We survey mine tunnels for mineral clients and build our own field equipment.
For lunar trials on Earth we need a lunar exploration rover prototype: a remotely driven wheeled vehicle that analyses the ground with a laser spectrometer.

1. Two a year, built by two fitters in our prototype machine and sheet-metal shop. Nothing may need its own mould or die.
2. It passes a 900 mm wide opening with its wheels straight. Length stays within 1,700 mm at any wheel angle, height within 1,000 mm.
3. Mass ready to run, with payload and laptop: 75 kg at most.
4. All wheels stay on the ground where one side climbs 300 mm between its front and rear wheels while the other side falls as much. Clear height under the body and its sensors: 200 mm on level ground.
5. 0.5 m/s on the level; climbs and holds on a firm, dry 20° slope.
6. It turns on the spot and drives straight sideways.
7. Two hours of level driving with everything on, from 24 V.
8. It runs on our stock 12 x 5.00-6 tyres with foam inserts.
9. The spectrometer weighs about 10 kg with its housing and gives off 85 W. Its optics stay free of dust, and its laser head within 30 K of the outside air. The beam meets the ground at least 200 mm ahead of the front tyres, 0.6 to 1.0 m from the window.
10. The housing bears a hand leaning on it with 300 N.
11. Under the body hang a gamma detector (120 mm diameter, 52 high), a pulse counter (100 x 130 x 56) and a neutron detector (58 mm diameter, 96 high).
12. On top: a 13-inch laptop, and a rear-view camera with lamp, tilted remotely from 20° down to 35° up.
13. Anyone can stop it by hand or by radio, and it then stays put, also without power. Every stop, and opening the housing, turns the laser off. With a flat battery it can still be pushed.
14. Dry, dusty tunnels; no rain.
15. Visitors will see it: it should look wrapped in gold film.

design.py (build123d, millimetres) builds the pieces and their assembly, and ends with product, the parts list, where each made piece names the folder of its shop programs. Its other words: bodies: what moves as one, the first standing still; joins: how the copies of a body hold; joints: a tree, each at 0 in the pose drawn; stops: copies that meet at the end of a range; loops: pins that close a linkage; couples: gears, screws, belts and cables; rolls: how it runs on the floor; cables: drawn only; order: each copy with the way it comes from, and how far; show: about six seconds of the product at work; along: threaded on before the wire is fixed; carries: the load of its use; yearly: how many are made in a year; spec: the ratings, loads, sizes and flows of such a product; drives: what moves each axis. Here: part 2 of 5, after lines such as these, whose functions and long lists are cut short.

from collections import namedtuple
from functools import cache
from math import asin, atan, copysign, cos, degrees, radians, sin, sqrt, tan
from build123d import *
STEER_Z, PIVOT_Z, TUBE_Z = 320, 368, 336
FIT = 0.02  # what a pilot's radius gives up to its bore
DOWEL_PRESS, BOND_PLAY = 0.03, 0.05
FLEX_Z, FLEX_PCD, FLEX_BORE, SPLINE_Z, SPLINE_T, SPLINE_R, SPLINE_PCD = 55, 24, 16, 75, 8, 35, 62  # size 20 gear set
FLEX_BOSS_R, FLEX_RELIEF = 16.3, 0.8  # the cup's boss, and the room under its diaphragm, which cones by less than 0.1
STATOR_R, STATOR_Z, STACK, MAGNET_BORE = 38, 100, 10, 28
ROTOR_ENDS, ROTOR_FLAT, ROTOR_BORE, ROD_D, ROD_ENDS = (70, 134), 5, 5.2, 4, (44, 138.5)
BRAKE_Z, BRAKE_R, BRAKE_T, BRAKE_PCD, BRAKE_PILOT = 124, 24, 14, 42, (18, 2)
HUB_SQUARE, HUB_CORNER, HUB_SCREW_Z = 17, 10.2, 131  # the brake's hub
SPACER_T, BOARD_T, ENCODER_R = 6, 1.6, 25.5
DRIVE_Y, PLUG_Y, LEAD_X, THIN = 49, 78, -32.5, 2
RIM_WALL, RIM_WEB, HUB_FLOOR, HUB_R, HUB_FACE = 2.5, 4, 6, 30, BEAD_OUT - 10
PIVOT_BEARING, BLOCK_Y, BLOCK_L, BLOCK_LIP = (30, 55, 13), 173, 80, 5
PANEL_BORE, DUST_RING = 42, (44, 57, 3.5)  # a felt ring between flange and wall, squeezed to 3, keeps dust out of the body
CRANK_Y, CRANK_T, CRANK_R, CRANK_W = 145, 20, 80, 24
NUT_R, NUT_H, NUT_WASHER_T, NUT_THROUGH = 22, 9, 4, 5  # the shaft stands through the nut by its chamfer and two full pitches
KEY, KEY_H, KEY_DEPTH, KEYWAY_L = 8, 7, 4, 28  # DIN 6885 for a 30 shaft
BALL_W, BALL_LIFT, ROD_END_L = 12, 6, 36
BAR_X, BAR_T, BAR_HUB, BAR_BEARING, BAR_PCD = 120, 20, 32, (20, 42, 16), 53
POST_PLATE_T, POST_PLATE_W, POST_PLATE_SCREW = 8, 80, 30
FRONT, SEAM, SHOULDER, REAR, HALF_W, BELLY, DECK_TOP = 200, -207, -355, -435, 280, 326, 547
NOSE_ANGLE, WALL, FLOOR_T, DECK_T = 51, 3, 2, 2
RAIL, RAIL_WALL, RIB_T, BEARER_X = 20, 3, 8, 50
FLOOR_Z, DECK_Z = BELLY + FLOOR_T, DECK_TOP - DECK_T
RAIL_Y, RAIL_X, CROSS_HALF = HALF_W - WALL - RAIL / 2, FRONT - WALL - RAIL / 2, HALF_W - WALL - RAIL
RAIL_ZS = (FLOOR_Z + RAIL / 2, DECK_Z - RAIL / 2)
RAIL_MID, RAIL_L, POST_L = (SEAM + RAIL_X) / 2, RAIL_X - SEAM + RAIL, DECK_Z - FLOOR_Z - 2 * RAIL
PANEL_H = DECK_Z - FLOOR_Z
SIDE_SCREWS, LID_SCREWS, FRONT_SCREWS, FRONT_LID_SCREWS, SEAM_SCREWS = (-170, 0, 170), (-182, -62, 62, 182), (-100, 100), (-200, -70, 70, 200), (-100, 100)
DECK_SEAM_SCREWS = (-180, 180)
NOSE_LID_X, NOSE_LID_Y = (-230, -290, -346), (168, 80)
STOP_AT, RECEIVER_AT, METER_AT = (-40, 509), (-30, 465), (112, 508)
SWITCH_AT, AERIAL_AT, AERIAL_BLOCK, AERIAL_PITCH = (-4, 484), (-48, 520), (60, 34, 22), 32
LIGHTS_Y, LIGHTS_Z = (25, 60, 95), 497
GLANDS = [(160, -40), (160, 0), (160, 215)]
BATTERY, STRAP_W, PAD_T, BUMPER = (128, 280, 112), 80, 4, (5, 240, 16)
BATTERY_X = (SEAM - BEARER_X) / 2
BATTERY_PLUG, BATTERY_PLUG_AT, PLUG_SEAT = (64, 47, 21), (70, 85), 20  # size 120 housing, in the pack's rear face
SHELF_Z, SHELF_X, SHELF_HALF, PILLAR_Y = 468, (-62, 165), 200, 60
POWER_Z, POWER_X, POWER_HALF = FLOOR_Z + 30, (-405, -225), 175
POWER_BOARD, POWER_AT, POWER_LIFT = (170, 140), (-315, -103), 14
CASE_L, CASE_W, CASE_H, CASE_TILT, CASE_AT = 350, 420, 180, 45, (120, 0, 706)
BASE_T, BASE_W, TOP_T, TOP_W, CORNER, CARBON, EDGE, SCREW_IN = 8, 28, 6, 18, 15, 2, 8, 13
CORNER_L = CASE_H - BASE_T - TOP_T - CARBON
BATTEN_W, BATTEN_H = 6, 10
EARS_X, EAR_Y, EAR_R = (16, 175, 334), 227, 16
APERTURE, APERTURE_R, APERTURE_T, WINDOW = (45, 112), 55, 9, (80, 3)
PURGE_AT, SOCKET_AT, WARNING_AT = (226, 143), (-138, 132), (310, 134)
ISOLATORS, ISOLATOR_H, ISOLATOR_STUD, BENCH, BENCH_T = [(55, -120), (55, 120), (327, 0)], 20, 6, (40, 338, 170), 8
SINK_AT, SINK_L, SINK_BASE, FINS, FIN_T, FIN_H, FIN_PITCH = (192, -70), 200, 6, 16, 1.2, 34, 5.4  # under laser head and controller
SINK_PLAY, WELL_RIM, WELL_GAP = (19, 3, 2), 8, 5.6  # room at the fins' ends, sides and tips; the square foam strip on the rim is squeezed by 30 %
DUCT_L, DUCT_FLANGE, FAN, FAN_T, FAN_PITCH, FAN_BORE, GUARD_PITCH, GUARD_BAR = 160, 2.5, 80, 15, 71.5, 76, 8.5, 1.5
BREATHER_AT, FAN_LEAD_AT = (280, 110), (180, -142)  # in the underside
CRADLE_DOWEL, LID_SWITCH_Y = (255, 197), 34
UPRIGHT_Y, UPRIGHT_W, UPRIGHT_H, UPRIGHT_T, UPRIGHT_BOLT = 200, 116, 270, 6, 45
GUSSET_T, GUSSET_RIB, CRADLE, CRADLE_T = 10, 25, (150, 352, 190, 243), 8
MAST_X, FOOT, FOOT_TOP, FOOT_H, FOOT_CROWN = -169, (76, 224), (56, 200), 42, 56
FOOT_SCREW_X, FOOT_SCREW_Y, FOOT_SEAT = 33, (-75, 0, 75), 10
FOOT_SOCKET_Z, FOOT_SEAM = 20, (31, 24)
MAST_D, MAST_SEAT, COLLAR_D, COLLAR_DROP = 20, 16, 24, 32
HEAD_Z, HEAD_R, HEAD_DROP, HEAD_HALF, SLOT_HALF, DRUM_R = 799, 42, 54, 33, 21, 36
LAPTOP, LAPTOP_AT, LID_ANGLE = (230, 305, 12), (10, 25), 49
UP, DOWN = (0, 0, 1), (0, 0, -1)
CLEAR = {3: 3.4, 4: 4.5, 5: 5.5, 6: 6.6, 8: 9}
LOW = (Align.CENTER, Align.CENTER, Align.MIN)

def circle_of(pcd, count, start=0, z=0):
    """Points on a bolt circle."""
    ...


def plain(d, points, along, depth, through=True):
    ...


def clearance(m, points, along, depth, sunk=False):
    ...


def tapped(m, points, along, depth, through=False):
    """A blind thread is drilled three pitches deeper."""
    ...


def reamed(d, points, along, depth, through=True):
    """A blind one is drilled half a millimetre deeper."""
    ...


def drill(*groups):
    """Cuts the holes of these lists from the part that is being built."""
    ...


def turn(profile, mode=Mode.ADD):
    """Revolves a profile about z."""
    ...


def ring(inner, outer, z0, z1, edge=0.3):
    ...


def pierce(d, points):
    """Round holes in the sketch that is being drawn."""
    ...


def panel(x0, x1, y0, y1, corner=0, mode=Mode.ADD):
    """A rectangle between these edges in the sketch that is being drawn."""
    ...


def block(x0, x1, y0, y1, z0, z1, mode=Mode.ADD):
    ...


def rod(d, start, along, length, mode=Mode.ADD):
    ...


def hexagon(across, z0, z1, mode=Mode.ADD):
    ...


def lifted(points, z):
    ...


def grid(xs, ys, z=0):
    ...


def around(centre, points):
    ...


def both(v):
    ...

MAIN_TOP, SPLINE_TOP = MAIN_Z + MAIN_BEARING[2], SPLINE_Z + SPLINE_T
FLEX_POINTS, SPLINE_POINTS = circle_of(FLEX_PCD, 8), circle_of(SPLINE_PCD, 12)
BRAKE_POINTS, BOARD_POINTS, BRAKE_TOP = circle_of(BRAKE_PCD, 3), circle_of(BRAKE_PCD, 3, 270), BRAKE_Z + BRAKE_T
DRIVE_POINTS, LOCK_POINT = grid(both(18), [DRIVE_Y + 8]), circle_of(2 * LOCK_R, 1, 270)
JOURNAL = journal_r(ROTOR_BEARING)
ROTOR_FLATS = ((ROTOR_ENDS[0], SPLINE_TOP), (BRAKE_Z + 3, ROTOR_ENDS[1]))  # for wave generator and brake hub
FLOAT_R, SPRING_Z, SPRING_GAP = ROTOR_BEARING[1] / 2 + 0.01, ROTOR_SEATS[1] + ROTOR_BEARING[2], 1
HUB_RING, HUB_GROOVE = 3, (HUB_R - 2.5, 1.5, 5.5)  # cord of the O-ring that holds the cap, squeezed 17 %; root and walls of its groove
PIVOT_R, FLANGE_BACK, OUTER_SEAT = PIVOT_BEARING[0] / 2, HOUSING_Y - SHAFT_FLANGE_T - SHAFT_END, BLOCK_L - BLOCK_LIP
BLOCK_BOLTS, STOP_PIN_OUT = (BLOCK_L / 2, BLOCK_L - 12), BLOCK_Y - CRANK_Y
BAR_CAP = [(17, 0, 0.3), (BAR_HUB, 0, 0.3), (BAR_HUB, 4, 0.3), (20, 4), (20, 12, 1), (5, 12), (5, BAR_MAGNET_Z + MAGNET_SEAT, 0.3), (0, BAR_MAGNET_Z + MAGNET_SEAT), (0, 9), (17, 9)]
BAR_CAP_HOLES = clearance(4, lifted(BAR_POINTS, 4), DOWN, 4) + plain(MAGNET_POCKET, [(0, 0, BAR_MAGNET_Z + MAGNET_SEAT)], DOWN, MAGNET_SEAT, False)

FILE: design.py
def make_bar_cap():
    """Holds the bearing in, and the angle sensor's magnet over the axis."""
    with BuildPart() as part:
        turn(BAR_CAP)
        drill(BAR_CAP_HOLES)
    return part.part


# ---------------------------------------------------------------- body frame
def frame_tube(length, holes):
    """A square tube along x. Its lid face is +z and its wall face +y."""
    with BuildPart() as part:
        with BuildSketch(Plane.YZ):
            Rectangle(RAIL, RAIL)
            Rectangle(RAIL - 2 * RAIL_WALL, RAIL - 2 * RAIL_WALL, mode=Mode.SUBTRACT)
        extrude(amount=length / 2, both=True)
        drill(holes)
    return part.part


def lid_holes(places, y=0):
    return tapped(3, grid(places, [y], RAIL / 2), DOWN, RAIL_WALL, True)


def wall_holes(places):
    return tapped(3, grid(places, [RAIL / 2]), (0, -1, 0), RAIL_WALL, True)


UPRIGHT_BOLTS = [side * UPRIGHT_Y + y for side in both(1) for y in both(UPRIGHT_BOLT)]
SIDE_RAIL_HOLES = lid_holes(LID_SCREWS) + wall_holes(SIDE_SCREWS)
CRUSH_SLEEVE = ring(3.5, 5.5, 0, RAIL - RAIL_WALL, 0.2)
SLEEVE_HOLE = 2 * CRUSH_SLEEVE[1][0] + 0.2
TOP_RAIL_HOLES = (lid_holes(FRONT_LID_SCREWS) + wall_holes(FRONT_SCREWS) + clearance(6, grid(UPRIGHT_BOLTS, [RAIL / 2]), (0, -1, 0), RAIL_WALL)
                  + plain(SLEEVE_HOLE, grid(UPRIGHT_BOLTS, [-RAIL / 2]), (0, 1, 0), RAIL_WALL))
FRONT_RAIL_HOLES = (TOP_RAIL_HOLES + clearance(5, grid(both(POST_PLATE_SCREW), [0], RAIL / 2), DOWN, RAIL_WALL)
                    + plain(SLEEVE_HOLE, grid(both(POST_PLATE_SCREW), [0], -RAIL / 2), UP, RAIL_WALL))
SEAM_RAIL_HOLES = lid_holes(SEAM_SCREWS)
MAST_RAIL_HOLES = lid_holes(FOOT_SCREW_Y + DECK_SEAM_SCREWS, MAST_X - FOOT_SCREW_X - SEAM)
FRAME_POST_HOLES = plain(4, [(0, 0, RAIL / 2)], DOWN, RAIL_WALL)  # vents the welds
BEARER_HOLES = (tapped(6, grid([side * (BLOCK_Y + z) for side in both(1) for z in BLOCK_BOLTS], [0], RAIL / 2), DOWN, 15)
                + tapped(5, grid(both(PILLAR_Y) + both(POST_PLATE_SCREW), [0], RAIL / 2), DOWN, 14))


def make_side_rail():
    return frame_tube(RAIL_L, SIDE_RAIL_HOLES)


def make_top_rail():
    return frame_tube(2 * CROSS_HALF, TOP_RAIL_HOLES)


def make_front_rail():
    return frame_tube(2 * CROSS_HALF, FRONT_RAIL_HOLES)


def make_seam_rail():
    return frame_tube(2 * CROSS_HALF, SEAM_RAIL_HOLES)


def make_mast_rail():
    return frame_tube(2 * CROSS_HALF, MAST_RAIL_HOLES)


def make_frame_post():
    return frame_tube(POST_L, FRAME_POST_HOLES)


def make_crush_sleeve():
    """Stands in a frame tube, so that the bolt through it clamps solid metal."""
    with BuildPart() as part:
        turn(CRUSH_SLEEVE)
    return part.part


def make_bearer():
    with BuildPart() as part:
        Box(2 * CROSS_HALF, RAIL, RAIL)
        drill(BEARER_HOLES)
    return part.part


def nose_line(start, inset=0):
    """The body's outline in plan, from x = start on the left round the nose to the right."""
    rear_half = HALF_W - (SHOULDER - REAR) * tan(radians(NOSE_ANGLE))
    left = [(start, HALF_W - inset), (SHOULDER + inset * tan(radians(NOSE_ANGLE / 2)), HALF_W - inset), (REAR + inset, rear_half - inset * tan(radians(45 - NOSE_ANGLE / 2)))]
    return left + [(x, -y) for x, y in left[::-1]]


def nose_plan(start, inset, radius):
    with BuildSketch() as plan:
        Polygon(*nose_line(start, inset), align=None)
        fillet([v for v in plan.vertices() if v.X < SHOULDER + 20], radius)
    return plan.sketch


def nose_screws(inset, z):
    """Place and inward direction of the screws round the nose, at that height."""
    _, a, b, *_ = nose_line(SEAM)
    left = [((SEAM - 45, a[1]), (0, -1)), (((a[0] + b[0]) / 2, (a[1] + b[1]) / 2), (sin(radians(NOSE_ANGLE)), -cos(radians(NOSE_ANGLE)))), ((b[0], 120), (1, 0))]
    return [((x + inset * u, side * (y + inset * v), z), (u, side * v, 0)) for side in both(1) for (x, y), (u, v) in left]


NOSE_LID_POINTS = [p for side in both(1) for p in grid(NOSE_LID_X, [side * RAIL_Y]) + grid([REAR + HALF_W - RAIL_Y], [side * y for y in NOSE_LID_Y])]
NOSE_RIB_HOLES = tapped(3, lifted(NOSE_LID_POINTS, RIB_T), DOWN, RIB_T, True) + [tapped(3, [p], way, 7)[0] for p, way in nose_screws(WALL, RIB_T / 2)]


def make_nose_rib():
    with BuildPart() as part:
        extrude(nose_plan(SEAM - RAIL / 2, WALL, WALL + 1), RIB_T, dir=UP)
        extrude(nose_plan(SEAM, WALL + RAIL, 10), RIB_T, dir=UP, mode=Mode.SUBTRACT)
        drill(NOSE_RIB_HOLES)
    return part.part


NOSE_START = SEAM - 0.5
NOSE_PANEL_HOLES = [clearance(3, [p], way, WALL, True)[0] for z in (RIB_T / 2, PANEL_H - RIB_T / 2) for p, way in nose_screws(0, z)]
LIGHT_HOLES = plain(16.3, [(REAR, y, LIGHTS_Z - FLOOR_Z) for y in LIGHTS_Y], (1, 0, 0), WALL)


def make_nose_panel():
    with BuildPart() as part:
        extrude(nose_plan(NOSE_START, 0, 2 * WALL), PANEL_H, dir=UP)
        extrude(nose_plan(SEAM, WALL, WALL), PANEL_H, dir=UP, mode=Mode.SUBTRACT)
        drill(NOSE_PANEL_HOLES, LIGHT_HOLES)
    return part.part


# Side and front panels lie flat: y is the height above the ground.
SIDE_POINTS = grid([RAIL_MID + x for x in SIDE_SCREWS], RAIL_ZS)
LEFT_PANEL_HOLES = clearance(3, SIDE_POINTS, UP, WALL, True)
RIGHT_PANEL_HOLES = clearance(3, lifted(SIDE_POINTS, WALL), DOWN, WALL, True)
FRONT_PANEL_HOLES = clearance(3, grid(FRONT_SCREWS, RAIL_ZS, WALL), DOWN, WALL, True)
RECEIVER_POINTS = grid(both(30), [0])
AERIAL_POINTS, AERIAL_SCREWS = grid(both(AERIAL_PITCH / 2), [-4]), grid(both(25), (-12, 0))
AERIAL_WALL_HOLES = tapped(3, around(AERIAL_AT, AERIAL_SCREWS), UP, WALL, True)


def make_left_panel():
    with BuildPart() as part:
        with BuildSketch():
            panel(SEAM, FRONT, FLOOR_Z, DECK_Z)
            pierce(PANEL_BORE, [(0, PIVOT_Z)])
            pierce(22.3, [STOP_AT])
            pierce(CLEAR[4], around(RECEIVER_AT, RECEIVER_POINTS))
            pierce(8, [RECEIVER_AT])
            with Locations(METER_AT):
                Rectangle(42.4, 22.4, mode=Mode.SUBTRACT)
        extrude(amount=WALL)
        drill(LEFT_PANEL_HOLES)
    return part.part


def make_right_panel():
    with BuildPart() as part:
        with BuildSketch():
            panel(SEAM, FRONT, FLOOR_Z, DECK_Z)
            pierce(PANEL_BORE, [(0, PIVOT_Z)])
            pierce(22.3, [SWITCH_AT])
            pierce(CLEAR[6], around(AERIAL_AT, AERIAL_POINTS))
        extrude(amount=WALL)
        drill(RIGHT_PANEL_HOLES, AERIAL_WALL_HOLES)
    return part.part


def make_front_panel():
    with BuildPart() as part:
        with BuildSketch():
            panel(*both(HALF_W - WALL - 0.3), FLOOR_Z, DECK_Z)
            pierce(CLEAR[6], grid(UPRIGHT_BOLTS, RAIL_ZS))
        extrude(amount=WALL)
        drill(FRONT_PANEL_HOLES)
    return part.part


LID_POINTS = grid([RAIL_MID + x for x in LID_SCREWS], both(RAIL_Y)) + grid([RAIL_X], FRONT_LID_SCREWS)
FLOOR_POINTS = LID_POINTS + NOSE_LID_POINTS + grid([SEAM], SEAM_SCREWS)
STRAP_HALF = BATTERY[1] / 2 + 1
STRAP_POINTS = grid(both(STRAP_W / 2 - 12), both(STRAP_HALF + 17))
CHARGE_AT, RELEASE_KEY_AT, LASER_KEY_AT, SHORT_PILLAR_POINTS = (-255, -225), (-310, -230), (-255, 225), grid([-395], both(70)) + grid([-235], both(150))
# Belly sensors: place, pitch of their two screws
BELLY_UNITS = {"Gamma detector": ((-335, -130), 80), "Counter box": ((-290, 25), 70), "Neutron tube": ((-352, 175), 36)}
# The counter's four sockets, each under its own hole in the floor
COUNTER_PORTS = dict(zip(("Gamma detector", "USB", "5 V", "Neutron tube"), around(BELLY_UNITS["Counter box"][0], grid([0], range(-42, 43, 28)))))
DETECTORS = ("Gamma detector", "Neutron tube")


def pair(pitch):
    return grid(both(pitch / 2), [0])


def make_floor():
    with BuildPart() as part:
        with BuildSketch():
            add(nose_plan(FRONT, 0, 2 * WALL))
            pierce(CLEAR[3], FLOOR_POINTS)
            pierce(CLEAR[5], grid([RAIL_X], both(POST_PLATE_SCREW)))
            pierce(5.4, around((BATTERY_X, 0), STRAP_POINTS))
            pierce(6.4, SHORT_PILLAR_POINTS)
            pierce(16.3, [CHARGE_AT, RELEASE_KEY_AT, LASER_KEY_AT])
            for centre, pitch in BELLY_UNITS.values():
                pierce(CLEAR[4], around(centre, pair(pitch)))
            pierce(14, [*COUNTER_PORTS.values(), *[BELLY_UNITS[name][0] for name in DETECTORS]])
        extrude(amount=FLOOR_T)
    return part.part


FOOT_REAR, FOOT_FRONT = (grid([x], FOOT_SCREW_Y) for x in both(FOOT_SCREW_X))
DECK_POINTS = LID_POINTS + grid([MAST_X - FOOT_SCREW_X], DECK_SEAM_SCREWS)


def make_deck():
    with BuildPart() as part:
        with BuildSketch():
            panel(SEAM, FRONT, *both(HALF_W), 1)
            pierce(CLEAR[3], DECK_POINTS)
            pierce(CLEAR[3], around((MAST_X, 0), FOOT_REAR))
            pierce(4.2, around((MAST_X, 0), FOOT_FRONT))
            pierce(16.3, GLANDS)
        extrude(amount=DECK_T)
    return part.part


def make_nose_deck():
    with BuildPart() as part:
        with BuildSketch():
            add(nose_plan(NOSE_START, 0, 2 * WALL))
            pierce(CLEAR[3], NOSE_LID_POINTS)
        extrude(amount=DECK_T)
    return part.part


STRAP_H, STRAP_FOOT = BATTERY[2] + PAD_T, STRAP_HALF + 27


def make_battery_strap():
    with BuildPart() as part:
        with BuildSketch(Plane.YZ) as section:
            under = [(STRAP_FOOT, 0), (STRAP_HALF, 0), (STRAP_HALF, STRAP_H)]
            over = [(STRAP_HALF + THIN, STRAP_H + THIN), (STRAP_HALF + THIN, THIN), (STRAP_FOOT, THIN)]
            Polygon(*[(-y, z) for y, z in under], *under[::-1], *over[::-1], *[(-y, z) for y, z in over], align=None)
            for corners, radius in ((under[2:] + over[1:2], THIN), (under[1:2] + over[:1], 2 * THIN)):
                fillet([v for v in section.vertices() if (round(abs(v.X), 3), round(v.Y, 3)) in corners], radius)
        extrude(amount=STRAP_W / 2, both=True)
        drill(clearance(4, STRAP_POINTS, UP, THIN))
    return part.part


# Units on the two trays: place, size, pitch of their two screws. On the electronics tray their ports face the middle, with 60 mm or more before them
SHELF_UNITS = {"Computer": ((0, -137), (116, 118, 45), 90), "Router": ((116, -148), (84, 96, 28), 60), "Logic converter": ((-14, 160), (44, 62, 22), 28),
               "Lamp converter": ((50, 160), (44, 62, 22), 28), "Servo controller": ((116, 160), (40, 46, 16), 28), "Inertial sensor": ((58, 0), (36, 36, 22), 24),
               "Encoder interface": ((120, 46), (44, 32, 16), 28)}
POWER_UNITS = {"Contactor": ((-365, 15), (62, 52, 46), 48), "Main fuse": ((-360, 112), (72, 30, 26), 52), "Brake chopper": ((-278, 5), (94, 41, 35), 70),
               "Safety relay": ((-330, 160), (98, 23, 120), 70)}
POWER_POINTS = grid(both(POWER_BOARD[0] / 2 - 5), (*both(POWER_BOARD[1] / 2 - 5), 0)) + grid([0], (-49, 0, POWER_BOARD[1] / 2 - 5))
# First pin of each terminal and plug on the board
POWER_PLUGS = {"Supply": (-22, 11), "Contactor": (0, 15), "Motor rail": (0, -15), "Ground": (0, -36), "Chopper": (-77, -38), "Voltmeter": (-47, 35),
               **{name: (x, -45) for name, x in (("rear right", -58), ("front right", -30), ("rear left", 22), ("front left", 50))},
               **{name: (x, 62) for name, x in (("Converters", -71), ("Instrument", -62), ("Outside supply", -43), ("Release key", -30), ("Laser key", -13), ("Safety relay", 8),
                                                ("Buttons", 31), ("Computer", 57))}}
FUSE_PEGS = {name: (x + 6, y + 16.6) for name, (x, y) in POWER_PLUGS.items() if name.endswith(("left", "right"))}  # they locate the corners' fuse holders
POWER_PLUGS |= {f"signals {name}": (POWER_PLUGS[name][0] + 4, POWER_PLUGS[name][1] - 20) for name in FUSE_PEGS}
PILLAR_POINTS = grid(both(BEARER_X), both(PILLAR_Y))
BAR_SENSOR = Location((BAR_X, 0, 0), (0, 180, 0))
SHELF_HOLES = tapped(3, [(BAR_X - x, y, WALL) for x, y, _ in BOARD_POINTS], DOWN, WALL, True)


def make_electronics_tray():
    with BuildPart() as part:
        with BuildSketch():
            panel(*SHELF_X, *both(SHELF_HALF), 6)
            SlotOverall(110, 34, rotation=90, mode=Mode.SUBTRACT)
            panel(72, 148, 70, 118, 10, Mode.SUBTRACT)
            pierce(CLEAR[5], PILLAR_POINTS)
            for centre, _, pitch in SHELF_UNITS.values():
                pierce(CLEAR[4], around(centre, pair(pitch)))
        extrude(amount=WALL)
        drill(SHELF_HOLES)
    return part.part


def make_power_tray():
    with BuildPart() as part:
        with BuildSketch():
            panel(*POWER_X, *both(POWER_HALF), 6)
            with Locations(POWER_AT), GridLocations(76, 64, 2, 2):  # air under the power board
                RectangleRounded(54, 44, 8, mode=Mode.SUBTRACT)
            panel(-312, -245, 42, 132, 8, Mode.SUBTRACT)
            pierce(CLEAR[5], SHORT_PILLAR_POINTS)
            pierce(4.2, around(POWER_AT, POWER_POINTS))
            for centre, _, pitch in POWER_UNITS.values():
                pierce(CLEAR[4], around(centre, pair(pitch)))
        extrude(amount=WALL)
    return part.part


def make_power_board():
    with BuildPart() as part:
        with BuildSketch():
            Rectangle(*POWER_BOARD)
            pierce(3.2, POWER_POINTS)
            pierce(2.4, FUSE_PEGS.values())
        extrude(amount=BOARD_T)
    return part.part


AERIAL_BLOCK_HOLES = clearance(6, AERIAL_POINTS, UP, AERIAL_BLOCK[2]) + clearance(3, AERIAL_SCREWS, UP, AERIAL_BLOCK[2])


def make_antenna_block():
    with BuildPart() as part:
        Box(*AERIAL_BLOCK, align=LOW)
        drill(AERIAL_BLOCK_HOLES)
    return part.part


# ---------------------------------------------------------------- instrument brackets
CASE = Location(CASE_AT, (0, CASE_TILT, 0))
GUSSET_X = FRONT + UPRIGHT_T
UPRIGHT_SCREWS, CRADLE_SCREWS = (370, 470, 570), (205, 305)
UPRIGHT_HOLES = clearance(5, grid([0], [z - BELLY for z in UPRIGHT_SCREWS]), UP, UPRIGHT_T, True)
UPRIGHT_POINTS = grid(both(UPRIGHT_BOLT), [z - BELLY for z in RAIL_ZS])


def make_bracket_upright():
    with BuildPart() as part:
        with BuildSketch():
            panel(*both(UPRIGHT_W / 2), 0, UPRIGHT_H, 4)
            for x in both(29):
                panel(x - 12, x + 12, 55, 177, 3, Mode.SUBTRACT)
            pierce(CLEAR[6], UPRIGHT_POINTS)
        extrude(amount=UPRIGHT_T)
        drill(UPRIGHT_HOLES)
    return part.part


def under_cradle(u):
    """A point of the cradle rail's underside in the gusset's plane, from its foot at the upright."""
    p = (CASE * Location((u, 0, -CRADLE_T))).position
    return p.X - GUSSET_X, p.Z - BELLY


GUSSET_HOLES = (tapped(5, grid([0], [z - BELLY for z in UPRIGHT_SCREWS], GUSSET_T / 2), (1, 0, 0), 12)
                + tapped(5, [(*under_cradle(u), GUSSET_T / 2) for u in CRADLE_SCREWS], (-sin(radians(CASE_TILT)), -cos(radians(CASE_TILT)), 0), 14))


def make_bracket_gusset():
    top, tip = under_cradle(CRADLE[0]), under_cradle(CRADLE[1] - 2)
    with BuildPart() as part:
        with BuildSketch():
            Polygon((0, 4), (8, 4), tip, top, (0, top[1]), align=None)
        extrude(amount=GUSSET_T)
        with BuildSketch() as window:
            Polygon((GUSSET_RIB, 50), (tip[0] - 33, tip[1] - 2), (GUSSET_RIB, tip[1] + tip[0] - 60), align=None)
            fillet(window.vertices(), 4)
        extrude(amount=GUSSET_T, mode=Mode.SUBTRACT)
        drill(GUSSET_HOLES)
    return part.part


def cradle_holes(side):
    """The dowel carries the case on the slope while its bolts are out."""
    return (clearance(5, grid(CRADLE_SCREWS, [side * UPRIGHT_Y], CRADLE_T), DOWN, CRADLE_T, True) + tapped(6, grid(EARS_X[1:], [side * EAR_Y], CRADLE_T), DOWN, CRADLE_T, True)
            + reamed(5 - DOWEL_PRESS, [(CRADLE_DOWEL[0], side * CRADLE_DOWEL[1], CRADLE_T)], DOWN, CRADLE_T))


def cradle_rail(side):
    with BuildPart() as part:
        with BuildSketch():
            panel(*CRADLE[:2], *sorted(side * y for y in CRADLE[2:]), 8)
        extrude(amount=CRADLE_T)
        drill(cradle_holes(side))
    return part.part


def make_left_cradle_rail():
    return cradle_rail(1)


def make_right_cradle_rail():
    return cradle_rail(-1)


CORNER_IN = CARBON + CORNER / 2
CORNER_POINTS = grid((CORNER_IN, CASE_L - CORNER_IN), both(CASE_W / 2 - CORNER_IN))
END_SCREWS, FLANK_SCREWS = (26, CORNER_L / 2, CORNER_L - 26), (34, CORNER_L - 34)
BOTTOM_LUGS = grid([235], both(CASE_W / 2 - BASE_W - 2))
BOTTOM_POINTS = grid((TOP_W, CASE_L - TOP_W), both(150) + both(SINK_AT[1])) + grid([ISOLATORS[0][0]], both(SINK_AT[1])) + grid([120], both(CASE_W / 2 - TOP_W)) + BOTTOM_LUGS
ACROSS_SCREWS, ALONG_SCREWS = range(-136, 137, 68), (-85, 0, 85)
TOP_POINTS = grid((SCREW_IN, CASE_L - SCREW_IN), ACROSS_SCREWS) + grid([CASE_L / 2 + x for x in ALONG_SCREWS], both(CASE_W / 2 - SCREW_IN))
BASE_FRAME_HOLES = (clearance(5, CORNER_POINTS, UP, BASE_T, True) + tapped(3, BOTTOM_POINTS, UP, BASE_T, True) + tapped(4, lifted(ISOLATORS, BASE_T), DOWN, BASE_T, True)
                    + clearance(6, grid(EARS_X[1:], both(EAR_Y), BASE_T), DOWN, BASE_T) + clearance(5, grid(CRADLE_DOWEL[:1], both(CRADLE_DOWEL[1])), UP, BASE_T))
TOP_FRAME_HOLES = clearance(5, lifted(CORNER_POINTS, TOP_T), DOWN, TOP_T, True) + tapped(3, lifted(TOP_POINTS, TOP_T), DOWN, TOP_T, True)
CORNER_POST_HOLES = (tapped(5, [(0, 0, 0)], UP, 14) + tapped(5, [(0, 0, CORNER_L)], DOWN, 14) + tapped(3, [(CORNER / 2, SCREW_IN - CORNER_IN, z) for z in END_SCREWS], (-1, 0, 0), CORNER, True)
                     + tapped(3, [(SCREW_IN - CORNER_IN, CORNER / 2, z) for z in FLANK_SCREWS], (0, -1, 0), CORNER, True))


def make_base_frame():
    rib = ISOLATORS[0][0]
    with BuildPart() as part:
        with BuildSketch():
            panel(0, CASE_L, *both(CASE_W / 2))
            with Locations(*grid(EARS_X, [0])):
                SlotCenterToCenter(2 * EAR_Y, 2 * EAR_R, rotation=90)
            panel(BASE_W, rib - 8, *both(CASE_W / 2 - BASE_W), 5, Mode.SUBTRACT)
            panel(rib + 8, CASE_L - BASE_W, *both(CASE_W / 2 - BASE_W), 5, Mode.SUBTRACT)
            with Locations(*BOTTOM_LUGS):
                Circle(8)
            pierce(15, grid(EARS_X[:1], both(EAR_Y)))
        extrude(amount=BASE_T)
        drill(BASE_FRAME_HOLES)
    return part.part


def make_top_frame():
    with BuildPart() as part:
        with BuildSketch():
            panel(0, CASE_L, *both(CASE_W / 2), 2)
            panel(TOP_W, CASE_L - TOP_W, *both(CASE_W / 2 - TOP_W), 5, Mode.SUBTRACT)
        extrude(amount=TOP_T)
        drill(TOP_FRAME_HOLES)
    return part.part


def make_corner_post():
    with BuildPart() as part:
        Box(CORNER, CORNER, CORNER_L, align=LOW)
        drill(CORNER_POST_HOLES)
    return part.part


# Battens run from post to post along both frames. Each wall panel lies on posts and battens all round, bedded in black silicone.
BATTEN_IN, BATTEN_ZS = CARBON + BATTEN_W / 2, (BASE_T + BATTEN_H / 2, BASE_T + CORNER_L - BATTEN_H / 2)
END_BATTEN_L, FLANK_BATTEN_L = (side - 2 * (CARBON + CORNER) - 0.6 for side in (CASE_W, CASE_L))
END_BATTEN_HOLES, FLANK_BATTEN_HOLES = (tapped(3, grid(places, [BATTEN_W / 2]), (0, -1, 0), BATTEN_W, True) for places in (ACROSS_SCREWS, ALONG_SCREWS))


def make_end_batten():
    with BuildPart() as part:
        Box(END_BATTEN_L, BATTEN_W, BATTEN_H)
        drill(END_BATTEN_HOLES)
    return part.part


def make_flank_batten():
    with BuildPart() as part:
        Box(FLANK_BATTEN_L, BATTEN_W, BATTEN_H)
        drill(FLANK_BATTEN_HOLES)
    return part.part


# Upright panels lie flat: y is the height above the case's base.
END_POINTS = grid(both(CASE_W / 2 - SCREW_IN), [BASE_T + z for z in END_SCREWS]) + grid(ACROSS_SCREWS, BATTEN_ZS)
FLANK_POINTS = grid((SCREW_IN, CASE_L - SCREW_IN), [BASE_T + z for z in FLANK_SCREWS]) + grid([CASE_L / 2 + x for x in ALONG_SCREWS], BATTEN_ZS)
CARBON_SPAN = (BASE_T + 0.4, BASE_T + CORNER_L - 0.4)
APERTURE_POINTS, FAN_POINTS = circle_of(2 * APERTURE_R - 14, 4, 45), grid(both(FAN_PITCH / 2), both(FAN_PITCH / 2))
SINK_W = (FINS - 1) * FIN_PITCH + FIN_T
WELL = (SINK_L + 2 * SINK_PLAY[0], round(SINK_W + 2 * SINK_PLAY[1]))
DUCT_POINTS = grid(both(DUCT_L / 2 - 12), both(WELL[1] / 2 + 7))
CONNECTOR_POINTS, CONNECTOR_CUT = grid(both(35), both(16)), (52, 35)  # bulkhead housing of size 6B: four M4 on 70 x 32


def carbon_panel(edges, screws, *openings, connector=None):
    with BuildPart() as part:
        with BuildSketch():
            panel(*edges, 2)
            pierce(CLEAR[3], screws)
            for d, points in openings:
                pierce(d, points)
            if connector:
                with Locations(connector):
                    RectangleRounded(*CONNECTOR_CUT, 1, mode=Mode.SUBTRACT)
        extrude(amount=CARBON)
    return part.part


def make_top_carbon():
    return carbon_panel((EDGE, CASE_L - EDGE, *both(CASE_W / 2 - EDGE)), TOP_POINTS, (6.2, [WARNING_AT]))


def make_bottom_carbon():
    """Covers the base frame from below, between the cradle rails."""
    with BuildPart() as part:
        with BuildSketch():
            panel(EDGE, CASE_L - EDGE, *both(CRADLE[2] - 1), 2)
            panel(EDGE, CRADLE[0] - 2, *both(CASE_W / 2 - EDGE), 2)
            with Locations(SINK_AT):
                RectangleRounded(*WELL, 3, mode=Mode.SUBTRACT)
            pierce(CLEAR[3], BOTTOM_POINTS + around(SINK_AT, DUCT_POINTS))
            pierce(16.3, [BREATHER_AT])
            pierce(7, [FAN_LEAD_AT])
        extrude(amount=CARBON)
    return part.part


def make_left_carbon():
    return carbon_panel((EDGE, CASE_L - EDGE, *CARBON_SPAN), FLANK_POINTS)


def make_right_carbon():
    return carbon_panel((EDGE, CASE_L - EDGE, *CARBON_SPAN), FLANK_POINTS, (16.3, [PURGE_AT]))


def make_front_carbon():
    return carbon_panel((*both(CASE_W / 2 - EDGE), *CARBON_SPAN), END_POINTS + around(APERTURE, APERTURE_POINTS), (WINDOW[0] - 8, [APERTURE]))


def make_rear_carbon():
    return carbon_panel((*both(CASE_W / 2 - EDGE), *CARBON_SPAN), END_POINTS, (CLEAR[4], around(SOCKET_AT, CONNECTOR_POINTS)), connector=SOCKET_AT)


APERTURE_RING = [(WINDOW[0] / 2 + 1, 0), (APERTURE_R, 0), (APERTURE_R, APERTURE_T, 1.5), (WINDOW[0] / 2 - 4, APERTURE_T, 2), (WINDOW[0] / 2 - 4, WINDOW[1] + 1), (WINDOW[0] / 2 + 1, WINDOW[1] + 1)]
APERTURE_RING_HOLES = tapped(3, APERTURE_POINTS, UP, APERTURE_T, True)


def make_aperture_ring():
    with BuildPart() as part:
        turn(APERTURE_RING)
        drill(APERTURE_RING_HOLES)
    return part.part


BENCH_Z = BASE_T + ISOLATOR_H
BEAM_H = APERTURE[1] - BENCH_Z - BENCH_T
# Units on the optical plate: place, pitch of their two screws
# The pulse goes from the head by fold mirror and shutter to the dichroic, which turns it into the telescope; its leak ends in the dump on the cube's far side.
# Light from the ground passes the dichroic to the splitter, which shares it between the spectrometer's fibre and the camera.
FOLD_X, SPLITTER_X, LASER_Y = 205, 150, -45
BENCH_UNITS = {"Laser head": ((112, LASER_Y), 90), "Fold mirror": ((FOLD_X, LASER_Y), 22), "Shutter": ((FOLD_X, 0), 22), "Dichroic cube": ((FOLD_X, APERTURE[0]), 22),
               "Spectrometer": ((282, 122), 70), "Camera splitter": ((SPLITTER_X, APERTURE[0]), 22), "Context camera": ((SPLITTER_X, 102), 22),
               "Telescope": ((285, APERTURE[0]), 50), "Instrument computer": ((85, 45), 50), "Laser controller": ((268, -112), 90)}
DOWELLED = ("Laser head", "Fold mirror", "Dichroic cube", "Telescope", "Camera splitter")
BENCH_WINDOWS = [(76, 200, -158, -128), (76, 172, -14, 14), (76, 120, 76, 152), (182, 232, 76, 152), (238, 306, -14, 14), (260, 304, 80, 152), (238, 298, -158, -128)]
SINK_POINTS = [(x, gap * FIN_PITCH, 0) for x, gap in ((-88, -2), (-34, -2), (4, -6), (48, 5), (88, 5))]  # between fins, and beside the units


def dowel_pair(pitch):
    return [(side * pitch / 2, -side * 10, 0) for side in both(1)]

BENCH_DOWELS = [p for name in DOWELLED for p in around(BENCH_UNITS[name][0], dowel_pair(BENCH_UNITS[name][1]))]
BENCH_HOLES = (reamed(5 - DOWEL_PRESS, BENCH_DOWELS, UP, BENCH_T)
               + clearance(4, [p for centre, pitch in BENCH_UNITS.values() for p in around(centre, pair(pitch))], UP, BENCH_T, True)
               + clearance(4, lifted(ISOLATORS, 0) + around(SINK_AT, SINK_POINTS), UP, BENCH_T))


def make_optical_plate():
    with BuildPart() as part:
        with BuildSketch():
            panel(*BENCH[:2], *both(BENCH[2]), 8)
            for edges in BENCH_WINDOWS:
                panel(*edges, 8, Mode.SUBTRACT)
        extrude(amount=BENCH_T)
        drill(BENCH_HOLES)
    return part.part


# ---------------------------------------------------------------- instrument cooler
# The optics' room is closed. Its 85 W pass through the optical plate and heat paste into a sink, which hangs in a sealed well of the underside.
# The fan blows 30 m3 an hour at 17 Pa into the middle of the fins and out at both ends. At 0.23 K/W, with a sixth of the heat lost by the walls,
# the sink stands 16 K and the laser head 24 K over the outside air. There is no filter to change: the 4.2 gaps are blown out from outside.
FIN_EDGES = [(k * FIN_PITCH - SINK_W / 2, k * FIN_PITCH - SINK_W / 2 + FIN_T) for k in range(FINS)]
FIN_TIP = -SINK_BASE - FIN_H
SINK_SECTION = [(-SINK_W / 2, 0), *[p for a, b in FIN_EDGES for p in ((a, -SINK_BASE), (a, FIN_TIP), (b, FIN_TIP), (b, -SINK_BASE))][1:-1], (SINK_W / 2, 0)]
SINK_HOLES = tapped(4, SINK_POINTS, DOWN, SINK_BASE, True)


def make_heat_sink():
    """A length of stock finned profile; its back is z = 0."""
    with BuildPart() as part:
        with BuildSketch(Plane.YZ):
            Polygon(*SINK_SECTION, align=None)
        extrude(amount=SINK_L / 2, both=True)
        drill(SINK_HOLES)
    return part.part


WELL_H = BENCH_Z - WELL_GAP


def well_band(inner, outer, z0, z1, mode=Mode.ADD):
    """A frame round the well, between these distances from its wall."""
    with BuildSketch(Plane.XY.offset(z0)) as band:
        for reach, how in ((outer, Mode.ADD), (inner, Mode.SUBTRACT)):
            RectangleRounded(WELL[0] + 2 * reach, WELL[1] + 2 * reach, 3 + reach, mode=how)
    extrude(band.sketch, z1 - z0, mode=mode)


def make_sink_well():
    """Stands bonded on the bottom panel, and holds the duct's four threaded inserts."""
    with BuildPart() as part:
        well_band(0, WELL_RIM, 0, WELL_H)
        well_band(THIN, WELL_RIM + 1, THIN, WELL_H - THIN, Mode.SUBTRACT)
        for point in DUCT_POINTS:
            rod(12, point, UP, 11)
            rod(4, point, UP, 8, Mode.SUBTRACT)
    return part.part


def make_well_gasket():
    """Soft enough to leave the optical plate on its isolators."""
    with BuildPart() as part:
        well_band(0, WELL_RIM, 0, WELL_RIM)
    return part.part


DUCT_FLOOR = BENCH_Z + CARBON + FIN_TIP - SINK_PLAY[2]
FAN_Z = DUCT_FLOOR - FAN_T
GUARD_Z = FAN_Z - DUCT_FLANGE


def make_fan_duct():
    """Hangs under the panel at z = 0, with the fan in its pocket behind a finger guard; it does not touch the sink."""
    half, pocket = WELL[1] / 2, FAN / 2 + 0.5
    with BuildPart() as part:
        with BuildSketch():
            RectangleRounded(DUCT_L, 2 * DUCT_POINTS[1][1] + 12, 4)
            pierce(CLEAR[3], DUCT_POINTS)
        extrude(amount=-DUCT_FLANGE)
        block(*both(DUCT_L / 2), *both(half + THIN), DUCT_FLOOR - THIN, 0)
        block(*both(pocket + THIN), *both(pocket + THIN), GUARD_Z, DUCT_FLOOR)
        block(*both(DUCT_L / 2), *both(half), DUCT_FLOOR, 0, Mode.SUBTRACT)
        block(*both(pocket), *both(pocket), FAN_Z, DUCT_FLOOR, Mode.SUBTRACT)
        block(-FAN / 4 - 5, -FAN / 4 + 5, -pocket - THIN, -pocket, FAN_Z + 3, FAN_Z + 9, Mode.SUBTRACT)  # for the fan's plug
        with BuildSketch(Plane.XY.offset(GUARD_Z)) as openings:
            Circle(FAN_BORE / 2)
            with GridLocations(0, GUARD_PITCH, 1, 8):
                Rectangle(FAN, GUARD_BAR, mode=Mode.SUBTRACT)
            Rectangle(2 * GUARD_BAR, FAN, mode=Mode.SUBTRACT)
        extrude(openings.sketch, DUCT_FLANGE, mode=Mode.SUBTRACT)
        drill(clearance(4, lifted(FAN_POINTS, GUARD_Z), UP, DUCT_FLANGE))
    return part.part


# ---------------------------------------------------------------- mast
def taper(bottom, top, z0, z1, mode=Mode.ADD):
    with BuildSketch(Plane.XY.offset(z0)) as low:
        RectangleRounded(*bottom, 2)
    with BuildSketch(Plane.XY.offset(z1)) as high:
        RectangleRounded(*top, 2)
    loft([low.sketch, high.sketch], mode=mode)


FOOT_LEAN = atan((FOOT[1] - FOOT_TOP[1]) / 2 / FOOT_H)
FOOT_SOCKET = Location(Plane((0, FOOT[1] / 2 - FOOT_SOCKET_Z * tan(FOOT_LEAN), FOOT_SOCKET_Z), x_dir=(1, 0, 0), z_dir=(0, cos(FOOT_LEAN), sin(FOOT_LEAN))))
FOOT_SOCKET_POINTS = grid(both(9), both(9))


def make_mast_foot():
    seam_y, seam_z = FOOT_SEAM
    with BuildPart() as part:
        taper(FOOT, FOOT_TOP, 0, FOOT_H)
        block(-FOOT[0], -FOOT_TOP[0] / 2 + 8, seam_y, FOOT[1], seam_z - 0.8, seam_z, Mode.SUBTRACT)
        block(-FOOT[0], -FOOT_TOP[0] / 2 + 8, seam_y, seam_y + 0.8, 0, seam_z, Mode.SUBTRACT)
        taper([side - 1.2 for side in FOOT], [side - 1.2 for side in FOOT_TOP], 0, FOOT_H)  # the seam's floor
        taper((FOOT_TOP[0] - 1, 62), (48, 50), FOOT_H, FOOT_CROWN)
        taper((53, FOOT[1] - 6), (50, FOOT_TOP[1] - 5), 0, FOOT_H - 3, Mode.SUBTRACT)
        rod(MAST_D + 10, (0, 0, MAST_SEAT - 3), UP, FOOT_H - MAST_SEAT + 1)
        rod(MAST_D + 0.3, (0, 0, MAST_SEAT), UP, FOOT_CROWN, Mode.SUBTRACT)
        rod(MAST_D - 5, (0, 0, 0), UP, FOOT_CROWN, Mode.SUBTRACT)
        with Locations(FOOT_SOCKET):
            block(*both(14), *both(14), -9, -1)
            rod(12.4, (0, 0, 0), DOWN, 10, Mode.SUBTRACT)
            for point in FOOT_SOCKET_POINTS:
                rod(2.3, point, DOWN, 10, Mode.SUBTRACT)
        for x, y, _ in FOOT_REAR + FOOT_FRONT:
            with BuildSketch(Plane.XY.offset(FOOT_SEAT)) as groove:
                with Locations((x + copysign(4, x), y)):
                    SlotCenterToCenter(8, 6.6)
            extrude(groove.sketch, FOOT_CROWN, mode=Mode.SUBTRACT)
        drill(clearance(3, FOOT_REAR + FOOT_FRONT, UP, FOOT_SEAT))
    return part.part


MAST_L = HEAD_Z - HEAD_DROP - DECK_TOP - MAST_SEAT


def make_mast_post():
    with BuildPart() as part:
        turn([(MAST_D / 2 - 2, 0), (MAST_D / 2, 0), (MAST_D / 2, MAST_L), (MAST_D / 2 - 2, MAST_L)])
    return part.part


MAST_COLLAR = [(MAST_D / 2 + 0.05, -COLLAR_DROP, 0.3), (COLLAR_D / 2, -COLLAR_DROP, 0.3), (COLLAR_D / 2, 12, 0.5), (7, 12), (7, 0), (MAST_D / 2 + 0.05, 0)]


def make_mast_collar():
    with BuildPart() as part:
        turn(MAST_COLLAR)
    return part.part


CHEEK_POINTS = [(0, 33, 0), (0, -42, 0), *grid(both(30), (-2, -42))]
TRUNNION_D = 14


def head_outline(plane):
    with BuildSketch(plane) as outline:
        Circle(HEAD_R)
        panel(*both(HEAD_R), -HEAD_DROP, 0)
    return outline.sketch


def make_head_yoke():
    with BuildPart() as part:
        extrude(head_outline(Plane.XZ), HEAD_HALF, both=True)
        with BuildSketch(Plane.XZ):
            Circle(DRUM_R + 2)
            panel(-DRUM_R, HEAD_R + 1, -14, HEAD_R + 1)
            panel(-HEAD_R - 1, 0, -DRUM_R, HEAD_R + 1)
        extrude(amount=SLOT_HALF, both=True, mode=Mode.SUBTRACT)
        block(HEAD_R - 1.5, HEAD_R, *both(HEAD_HALF - 6), 12 - HEAD_DROP, 29 - HEAD_DROP, Mode.SUBTRACT)  # sunk panel
        rod(COLLAR_D + 0.3, (0, 0, -HEAD_DROP), UP, 12, Mode.SUBTRACT)
        rod(14, (0, 0, -HEAD_DROP), UP, 20, Mode.SUBTRACT)
        rod(TRUNNION_D + 0.4, (0, -HEAD_HALF, 0), (0, 1, 0), 2 * HEAD_HALF, Mode.SUBTRACT)
        for side in both(1):
            for x, z, _ in CHEEK_POINTS:
                rod(2.3, (x, side * HEAD_HALF, z), (0, -side, 0), 9.5, Mode.SUBTRACT)
    return part.part


def make_head_cheek():
    with BuildPart() as part:
        with BuildSketch():
            add(head_outline(Plane.XY))
            pierce(CLEAR[3], [(0, 0), *CHEEK_POINTS])
        extrude(amount=THIN)
    return part.part


DRUM_HALF, LAMP_FACE, LAMP = SLOT_HALF - 1, -28, (14, 34, 38)
SERVO, SERVO_Y, HORN_Y = (-10, 24, 10), (-8, 14), 17  # x from, x to, half height; case's y; horn's face


def make_lamp_drum():
    with BuildPart() as part:
        rod(2 * DRUM_R, (0, -DRUM_HALF, 0), (0, 1, 0), 2 * DRUM_HALF)
        block(-DRUM_R, LAMP_FACE, *both(DRUM_HALF), *both(DRUM_R), Mode.SUBTRACT)
        block(LAMP_FACE, LAMP_FACE + LAMP[0], *both(LAMP[1] / 2 + 0.3), *both(LAMP[2] / 2 + 0.3), Mode.SUBTRACT)
        block(SERVO[0] - 0.3, SERVO[1] + 0.3, SERVO_Y[0], DRUM_HALF, *both(SERVO[2] + 0.3), Mode.SUBTRACT)
        rod(TRUNNION_D + 0.4, (0, -DRUM_HALF, 0), (0, 1, 0), 8, Mode.SUBTRACT)
        with BuildSketch(Plane.XZ):  # cable way
            Polygon((LAMP_FACE + LAMP[0] - 1, -14), (LAMP_FACE + LAMP[0] - 1, -DRUM_R), (28, -DRUM_R), (8, -SERVO[2] + 1), (-4, -SERVO[2] + 1), (-4, -14), align=None)
        extrude(amount=5, both=True, mode=Mode.SUBTRACT)
    return part.part


SERVO_TRUNNION = ring(CLEAR[3] / 2, TRUNNION_D / 2, 0, HEAD_HALF - HORN_Y)
IDLER_TRUNNION = [(0, 0), (TRUNNION_D / 2, 0, 0.3), (TRUNNION_D / 2, HEAD_HALF - DRUM_HALF + 7.7, 0.8), (0, HEAD_HALF - DRUM_HALF + 7.7)]
IDLER_TRUNNION_HOLES = tapped(3, [(0, 0, 0)], UP, 8)


def make_servo_trunnion():
    with BuildPart() as part:
        turn(SERVO_TRUNNION)
    return part.part


def make_idler_trunnion():
    with BuildPart() as part:
        turn(IDLER_TRUNNION)
        drill(IDLER_TRUNNION_HOLES)
    return part.part


LID_L, LID_T = LAPTOP[0] - 8, 5
LID = Location((LAPTOP[0] / 2 - 4, 0, LAPTOP[2]), (0, LID_ANGLE, 0))
COVER_L, COVER_LIP, COVER_BEND, COVER_T = 189, 30, 115, 1.5


def make_screen_cover():
    """The white board that closes the laptop's open side; its lip is taped to the lid."""
    a = radians(COVER_BEND)
    tip, out = Vector(-COVER_L * cos(a), -COVER_L * sin(a)), Vector(-sin(a), cos(a)) * COVER_T
    crest = Vector(-COVER_T * tan(a / 2), COVER_T)
    with BuildPart() as part:
        with BuildSketch(Plane.XZ) as section:
            Polygon((COVER_LIP, 0), (COVER_LIP, COVER_T), crest, tip + out, tip, (0, 0), align=None)
            fillet(section.vertices().sort_by_distance((0, 0, 0))[0], COVER_T)
            fillet(section.vertices().sort_by_distance(crest)[0], 2 * COVER_T)
        extrude(amount=LAPTOP[1] / 2, both=True)
    return part.part


# ---------------------------------------------------------------- bought parts
HEADS = {"ISO4762": {3: (5.5, 3), 4: (7, 4), 5: (8.5, 5), 6: (10, 6), 8: (13, 8)}, "ISO7380": {3: (5.7, 1.65), 4: (7.6, 2.2), 5: (9.5, 2.75), 6: (10.5, 3.3), 8: (14, 4.4)}}


def make_screw(standard, m, length):
    with BuildPart() as part:
        shank = [(0, -length), (m / 2, -length, 0.12 * m)]
        if standard == "ISO10642":
            top = 0
            turn([*shank, (m / 2, -0.62 * m), (1.12 * m, 0), (0, 0)])
        elif standard == "ISO4026":
            top = 0
            turn([*shank, (m / 2, 0), (0, 0)])
        else:
            d, top = HEADS[standard][m]
            crown = [(d / 2, top, 0.1 * top)] if standard == "ISO4762" else [(d / 2, 0.15 * top), (0.45 * d, 0.45 * top), (0.35 * d, 0.8 * top), (0.22 * d + 0.1, top)]
            turn([*shank, (m / 2, 0), (d / 2, 0), *crown, (0, top)])
        hexagon({"ISO4762": 0.8, "ISO4026": 0.5}.get(standard, 0.62) * m, top - 0.38 * m, top, Mode.SUBTRACT)
    return part.part


def make_round(profile):
    with BuildPart() as part:
        turn(profile)
    return part.part


def make_nut(m, across, height, collar=0):
    with BuildPart() as part:
        hexagon(across, 0, height)
        if collar:
            rod(0.94 * across, (0, 0, height), UP, collar)
        rod(m, (0, 0, 0), UP, height + collar, Mode.SUBTRACT)
    return part.part


def make_race(sizes, outer):
    bore, d, width = sizes
    r = (bore + 0.32 * (d - bore)) / 2
    track = [(r, 0), (r, width / 2 - 1.5), (r - 0.8, width / 2 - 0.7), (r - 0.8, width / 2 + 0.7), (r, width / 2 + 1.5), (r, width)]
    seat = (d if outer else bore) / 2
    return make_round([(seat, 0, 0.3), *[(x + 0.15 * outer, z) for x, z in track], (seat, width, 0.3)])


def flatted_bore(z0, z1):
    """The flat carries the torque."""
    with BuildSketch(Plane.XY.offset(z0)) as bore:
        Circle(JOURNAL + FIT)
        panel(ROTOR_FLAT + FIT, JOURNAL + 1, *both(JOURNAL), mode=Mode.SUBTRACT)
    extrude(bore.sketch, z1 - z0, mode=Mode.SUBTRACT)


def make_wave_spring():
    thick, inner, outer = 2 * 0.3, 9.8, 11.7
    heights = [(SPRING_GAP + 0.2 - thick) * (k % 4 > 1) for k in range(12)]
    with BuildPart() as part:
        sections = [Wire.make_polygon([(r * cos(radians(30 * k)), r * sin(radians(30 * k)), heights[k % 12] + z) for r, z in ((inner, 0), (outer, 0), (outer, thick), (inner, thick))]) for k in range(13)]
        add([Solid.make_loft(half, ruled=True) for half in (sections[:7], sections[6:])])
    return part.part


def make_hub_ring():
    with BuildPart() as part:
        Torus(HUB_R - HUB_RING / 2 + 0.25, HUB_RING / 2)
    return part.part


def make_flexspline():
    with BuildPart() as part:
        turn([(FLEX_BORE / 2, FLEX_Z, 0.3), (25, FLEX_Z, 1), (25, SPLINE_Z), (25.5, SPLINE_Z), (25.5, SPLINE_TOP), (24.4, SPLINE_TOP), (24.4, FLEX_Z + 1), (FLEX_BOSS_R, FLEX_Z + 1),
              (FLEX_BOSS_R, FLEX_Z + 4), (FLEX_BORE / 2, FLEX_Z + 4)])
        drill(clearance(5, lifted(FLEX_POINTS, FLEX_Z), UP, 4))
    return part.part


def make_circular_spline():
    with BuildPart() as part:
        turn(ring(25.7, SPLINE_R - 0.01, SPLINE_Z, SPLINE_TOP))  # 70 h6
        drill(clearance(3, lifted(SPLINE_POINTS, SPLINE_Z), UP, SPLINE_T))
    return part.part


def make_wave_generator():
    with BuildPart() as part:
        turn([(0, ROTOR_ENDS[0]), (10.5, ROTOR_ENDS[0], 0.5), (10.5, SPLINE_Z), (24.3, SPLINE_Z, 0.5), (24.3, SPLINE_TOP, 0.5), (0, SPLINE_TOP)])
        flatted_bore(*ROTOR_FLATS[0])
    return part.part


def make_stator():
    """Laminations with twelve wound teeth."""
    with BuildPart() as part:
        turn(ring(22, STATOR_R - FIT, STATOR_Z, STATOR_Z + STACK))
        with BuildSketch(Plane.XY.offset(STATOR_Z - 4)):
            with PolarLocations(29, 12):
                RectangleRounded(11, 11.5, 2)
        extrude(amount=STACK + 8)
    return part.part


DISC_Z, DISC_T = BRAKE_Z + BRAKE_PILOT[1] + 1.1, 2.5
BRAKE_BODY_HOLES = tapped(3, lifted(BOARD_POINTS, BRAKE_TOP), DOWN, 7)
BRAKE_HUB_HOLES = tapped(3, [(HUB_SQUARE / 2, 0, HUB_SCREW_Z)], (-1, 0, 0), HUB_SQUARE / 2 - ROTOR_FLAT, True)


def make_brake_body():
    """Magnet, armature and friction plate, with the air gap set by its maker."""
    pilot, bore, under, over = BRAKE_Z + BRAKE_PILOT[1], HUB_CORNER + 0.5, DISC_Z - 0.1, DISC_Z + DISC_T + 0.1
    with BuildPart() as part:
        turn([(BRAKE_PILOT[0], BRAKE_Z, 0.3), (BRAKE_R, BRAKE_Z, 0.5), (BRAKE_R, BRAKE_TOP, 0.5), (bore, BRAKE_TOP), (bore, over), (17.5, over), (17.5, under), (bore, under),
              (bore, pilot), (BRAKE_PILOT[0], pilot)])
        drill(clearance(3, lifted(BRAKE_POINTS, BRAKE_Z), UP, BRAKE_T), BRAKE_BODY_HOLES)
    return part.part


def hub_square(play):
    with BuildSketch(Plane.XY.offset(ROTOR_FLATS[1][0])) as square:
        Rectangle(HUB_SQUARE + 2 * play, HUB_SQUARE + 2 * play)
        Circle(HUB_CORNER + play, mode=Mode.INTERSECT)
    return square.sketch


def make_brake_hub():
    z0, z1 = ROTOR_FLATS[1]
    with BuildPart() as part:
        extrude(hub_square(0), z1 - z0)
        flatted_bore(z0, z1)
        drill(BRAKE_HUB_HOLES)
    return part.part


def make_brake_disc():
    """Slides on the hub's square, and so finds its own place."""
    with BuildPart() as part:
        rod(34, (0, 0, DISC_Z), UP, DISC_T)
        extrude(hub_square(FIT), BRAKE_T, mode=Mode.SUBTRACT)
    return part.part


def feet(pitch, m=4, along=UP):
    """The two tapped holes by which a unit is screwed down."""
    return tapped(m, pair(pitch), along, 8)


def make_unit(size, pitch, fins=0, m=4):
    """A boxed unit, with cooling fins if it has them."""
    with BuildPart() as part:
        with BuildSketch():
            RectangleRounded(*size[:2], 3)
        extrude(amount=size[2])
        if fins:
            with Locations((0, 0, size[2] - size[2] / 5)), GridLocations(0, size[1] / (fins + 1), 1, fins):
                Box(size[0], size[1] / fins / 2, size[2], align=LOW, mode=Mode.SUBTRACT)
        drill(feet(pitch, m))
    return part.part


SERVO_DRIVE_HOLES = tapped(3, DRIVE_POINTS, UP, 6)


def make_servo_drive():
    with BuildPart() as part:
        block(-25, 25, DRIVE_Y - 13, DRIVE_Y + 13, 0, 12)
        block(-22, 22, DRIVE_Y - 11, DRIVE_Y + 2, 12, 18)
        drill(SERVO_DRIVE_HOLES)
    return part.part


def make_panel_part(thread, inside, outside):
    """A round part for a panel: its thread runs to -z, and outside is the (r, z) profile of what shows."""
    return make_round([(0, -inside), (thread / 2, -inside, 0.8), (thread / 2, 0), *outside, (0, outside[-1][1])])


def make_connector():
    """A panel socket with its two-way plug, which passes the harness on."""
    with BuildPart() as part:
        turn([(0, -9), (10, -9, 0.8), (10, 0), (12, 0), (12, 3), (10, 3), (10, 6), (11, 6), (11, 16), (10, 18), (10, 30, 2), (0, 30)])
    return part.part


def make_gland():
    with BuildPart() as part:
        turn([(0, -8), (8, -8), (8, 0), (7.6, 0), (7.6, 5.5), (10.6, 5.5), (10.6, 19), (10, 21), (7.6, 25), (0, 25)])
        hexagon(19, 0, 3.5)
        rod(10, (0, 0, -8), UP, 33, Mode.SUBTRACT)
    return part.part


AERIAL_STUD = AERIAL_BLOCK[2] + WALL + 6


def make_antenna():
    """It is pushed through block and wall, set upright, and held by its nut."""
    with BuildPart() as part:
        turn([(0, -AERIAL_STUD), (3, -AERIAL_STUD, 0.5), (3, 0), (5, 0), (5, 16, 1), (0, 16)])
        add(Solid.make_cone(6, 5, 156, Plane((0, -6, 10), z_dir=(0, 1, 0))))
    return part.part


def make_voltmeter():
    with BuildPart() as part:
        block(-21, 21, -11, 11, -20, 0)
        block(-23, 23, -13, 13, 0, 2.5)
        with BuildSketch(Plane.XZ):
            Polygon((-21.9, -WALL - 0.1), (21.9, -WALL - 0.1), (20.9, -WALL - 7), (-20.9, -WALL - 7), align=None)  # its two spring catches
        extrude(amount=4, both=True)
        block(-18, 18, -8, 8, 2, 2.5, Mode.SUBTRACT)
    return part.part


def make_battery():
    """It has no open terminals: its contacts lie in a keyed socket, sunk in the rear face."""
    (y, z), (_, width, height) = BATTERY_PLUG_AT, BATTERY_PLUG
    with BuildPart() as part:
        Box(*BATTERY, align=LOW)
        fillet(part.edges(), 3)
        block(-BATTERY[0] / 2, PLUG_SEAT - BATTERY[0] / 2, y - width / 2, y + width / 2, z - height / 2, z + height / 2, Mode.SUBTRACT)
    return part.part


def make_battery_plug():
    """Its nose is at x = 0."""
    length, width, height = BATTERY_PLUG
    with BuildPart() as part:
        block(-length, 0, *both(width / 2), *both(height / 2))
        chamfer(part.edges().group_by(Axis.X)[-1], 1)
    return part.part


def make_bumper():
    with BuildPart() as part:
        Box(*BUMPER)
    return part.part


def make_pad():
    with BuildPart() as part:
        Box(STRAP_W - 4, BATTERY[1] - 40, 1.5 * PAD_T, align=LOW)
    return part.part


def make_lock_nut():
    with BuildPart() as part:
        turn([(PIVOT_R, 0), (NUT_R, 0, 0.5), (NUT_R, 5.5), (19.3, 5.5), (19.3, NUT_H, 1), (PIVOT_R, NUT_H)])
        with PolarLocations(NUT_R, 4):
            Box(4, 5, NUT_H, align=LOW, mode=Mode.SUBTRACT)
    return part.part


def make_key():
    with BuildPart() as part:
        block(*both(KEY / 2), 0, KEY_H, *both(CRANK_T / 2 - 0.25))
    return part.part


def make_rod_end(ball):
    """The ball's bore lies along z, the shank along x."""
    with BuildPart() as part:
        if ball:
            Sphere(7.9)
            Box(20, 20, BALL_W, mode=Mode.INTERSECT)
            Cylinder(4, BALL_W, mode=Mode.SUBTRACT)
        else:
            Cylinder(12, 9)
            add(Solid.make_cone(4.4, 6.2, 5, Plane((10, 0, 0), z_dir=(1, 0, 0))))
            rod(12.4, (15, 0, 0), (1, 0, 0), ROD_END_L - 20)
            rod(16, (ROD_END_L - 5, 0, 0), (1, 0, 0), 5)
            Sphere(7.95, mode=Mode.SUBTRACT)
            rod(8, (ROD_END_L, 0, 0), (-1, 0, 0), 16, Mode.SUBTRACT)
    return part.part


# Hexagon spacers, male and female: thread, across flats, length, stud, depth of the tapped hole
PILLARS = {"Pillar": (5, 10, SHELF_Z - FLOOR_Z - RAIL, 10, 12), "Short pillar": (5, 10, POWER_Z - FLOOR_Z, 10, 12), "Board pillar": (3, 5, SPACER_T, 5, 4.2)}


def pillar_holes(name):
    m, _, length, _, depth = PILLARS[name]
    return tapped(m, [(0, 0, length)], DOWN, depth)


def make_pillar(name):
    m, across, length, stud_length, _ = PILLARS[name]
    with BuildPart() as part:
        hexagon(across, 0, length)
        rod(m, (0, 0, 0), DOWN, stud_length)
        drill(pillar_holes(name))
    return part.part


ISOLATOR_HOLES = tapped(4, [(0, 0, ISOLATOR_H)], DOWN, 8)


def make_isolator():
    with BuildPart() as part:
        turn([(0, -ISOLATOR_STUD), (2, -ISOLATOR_STUD, 0.4), (2, 0), (8, 0), (8, ISOLATOR_H), (0, ISOLATOR_H)])
        drill(ISOLATOR_HOLES)
    return part.part


def make_can(d, height, pitch, waist=None):
    """waist: where it is drawn in between two flanges."""
    with BuildPart() as part:
        turn([(0, 0), (d / 2, 0), (d / 2, height, 2), (0, height)])
        if waist:
            turn(ring(d / 2 - 8, d / 2 + 1, *waist, 0), Mode.SUBTRACT)
        drill(feet(pitch))
    return part.part
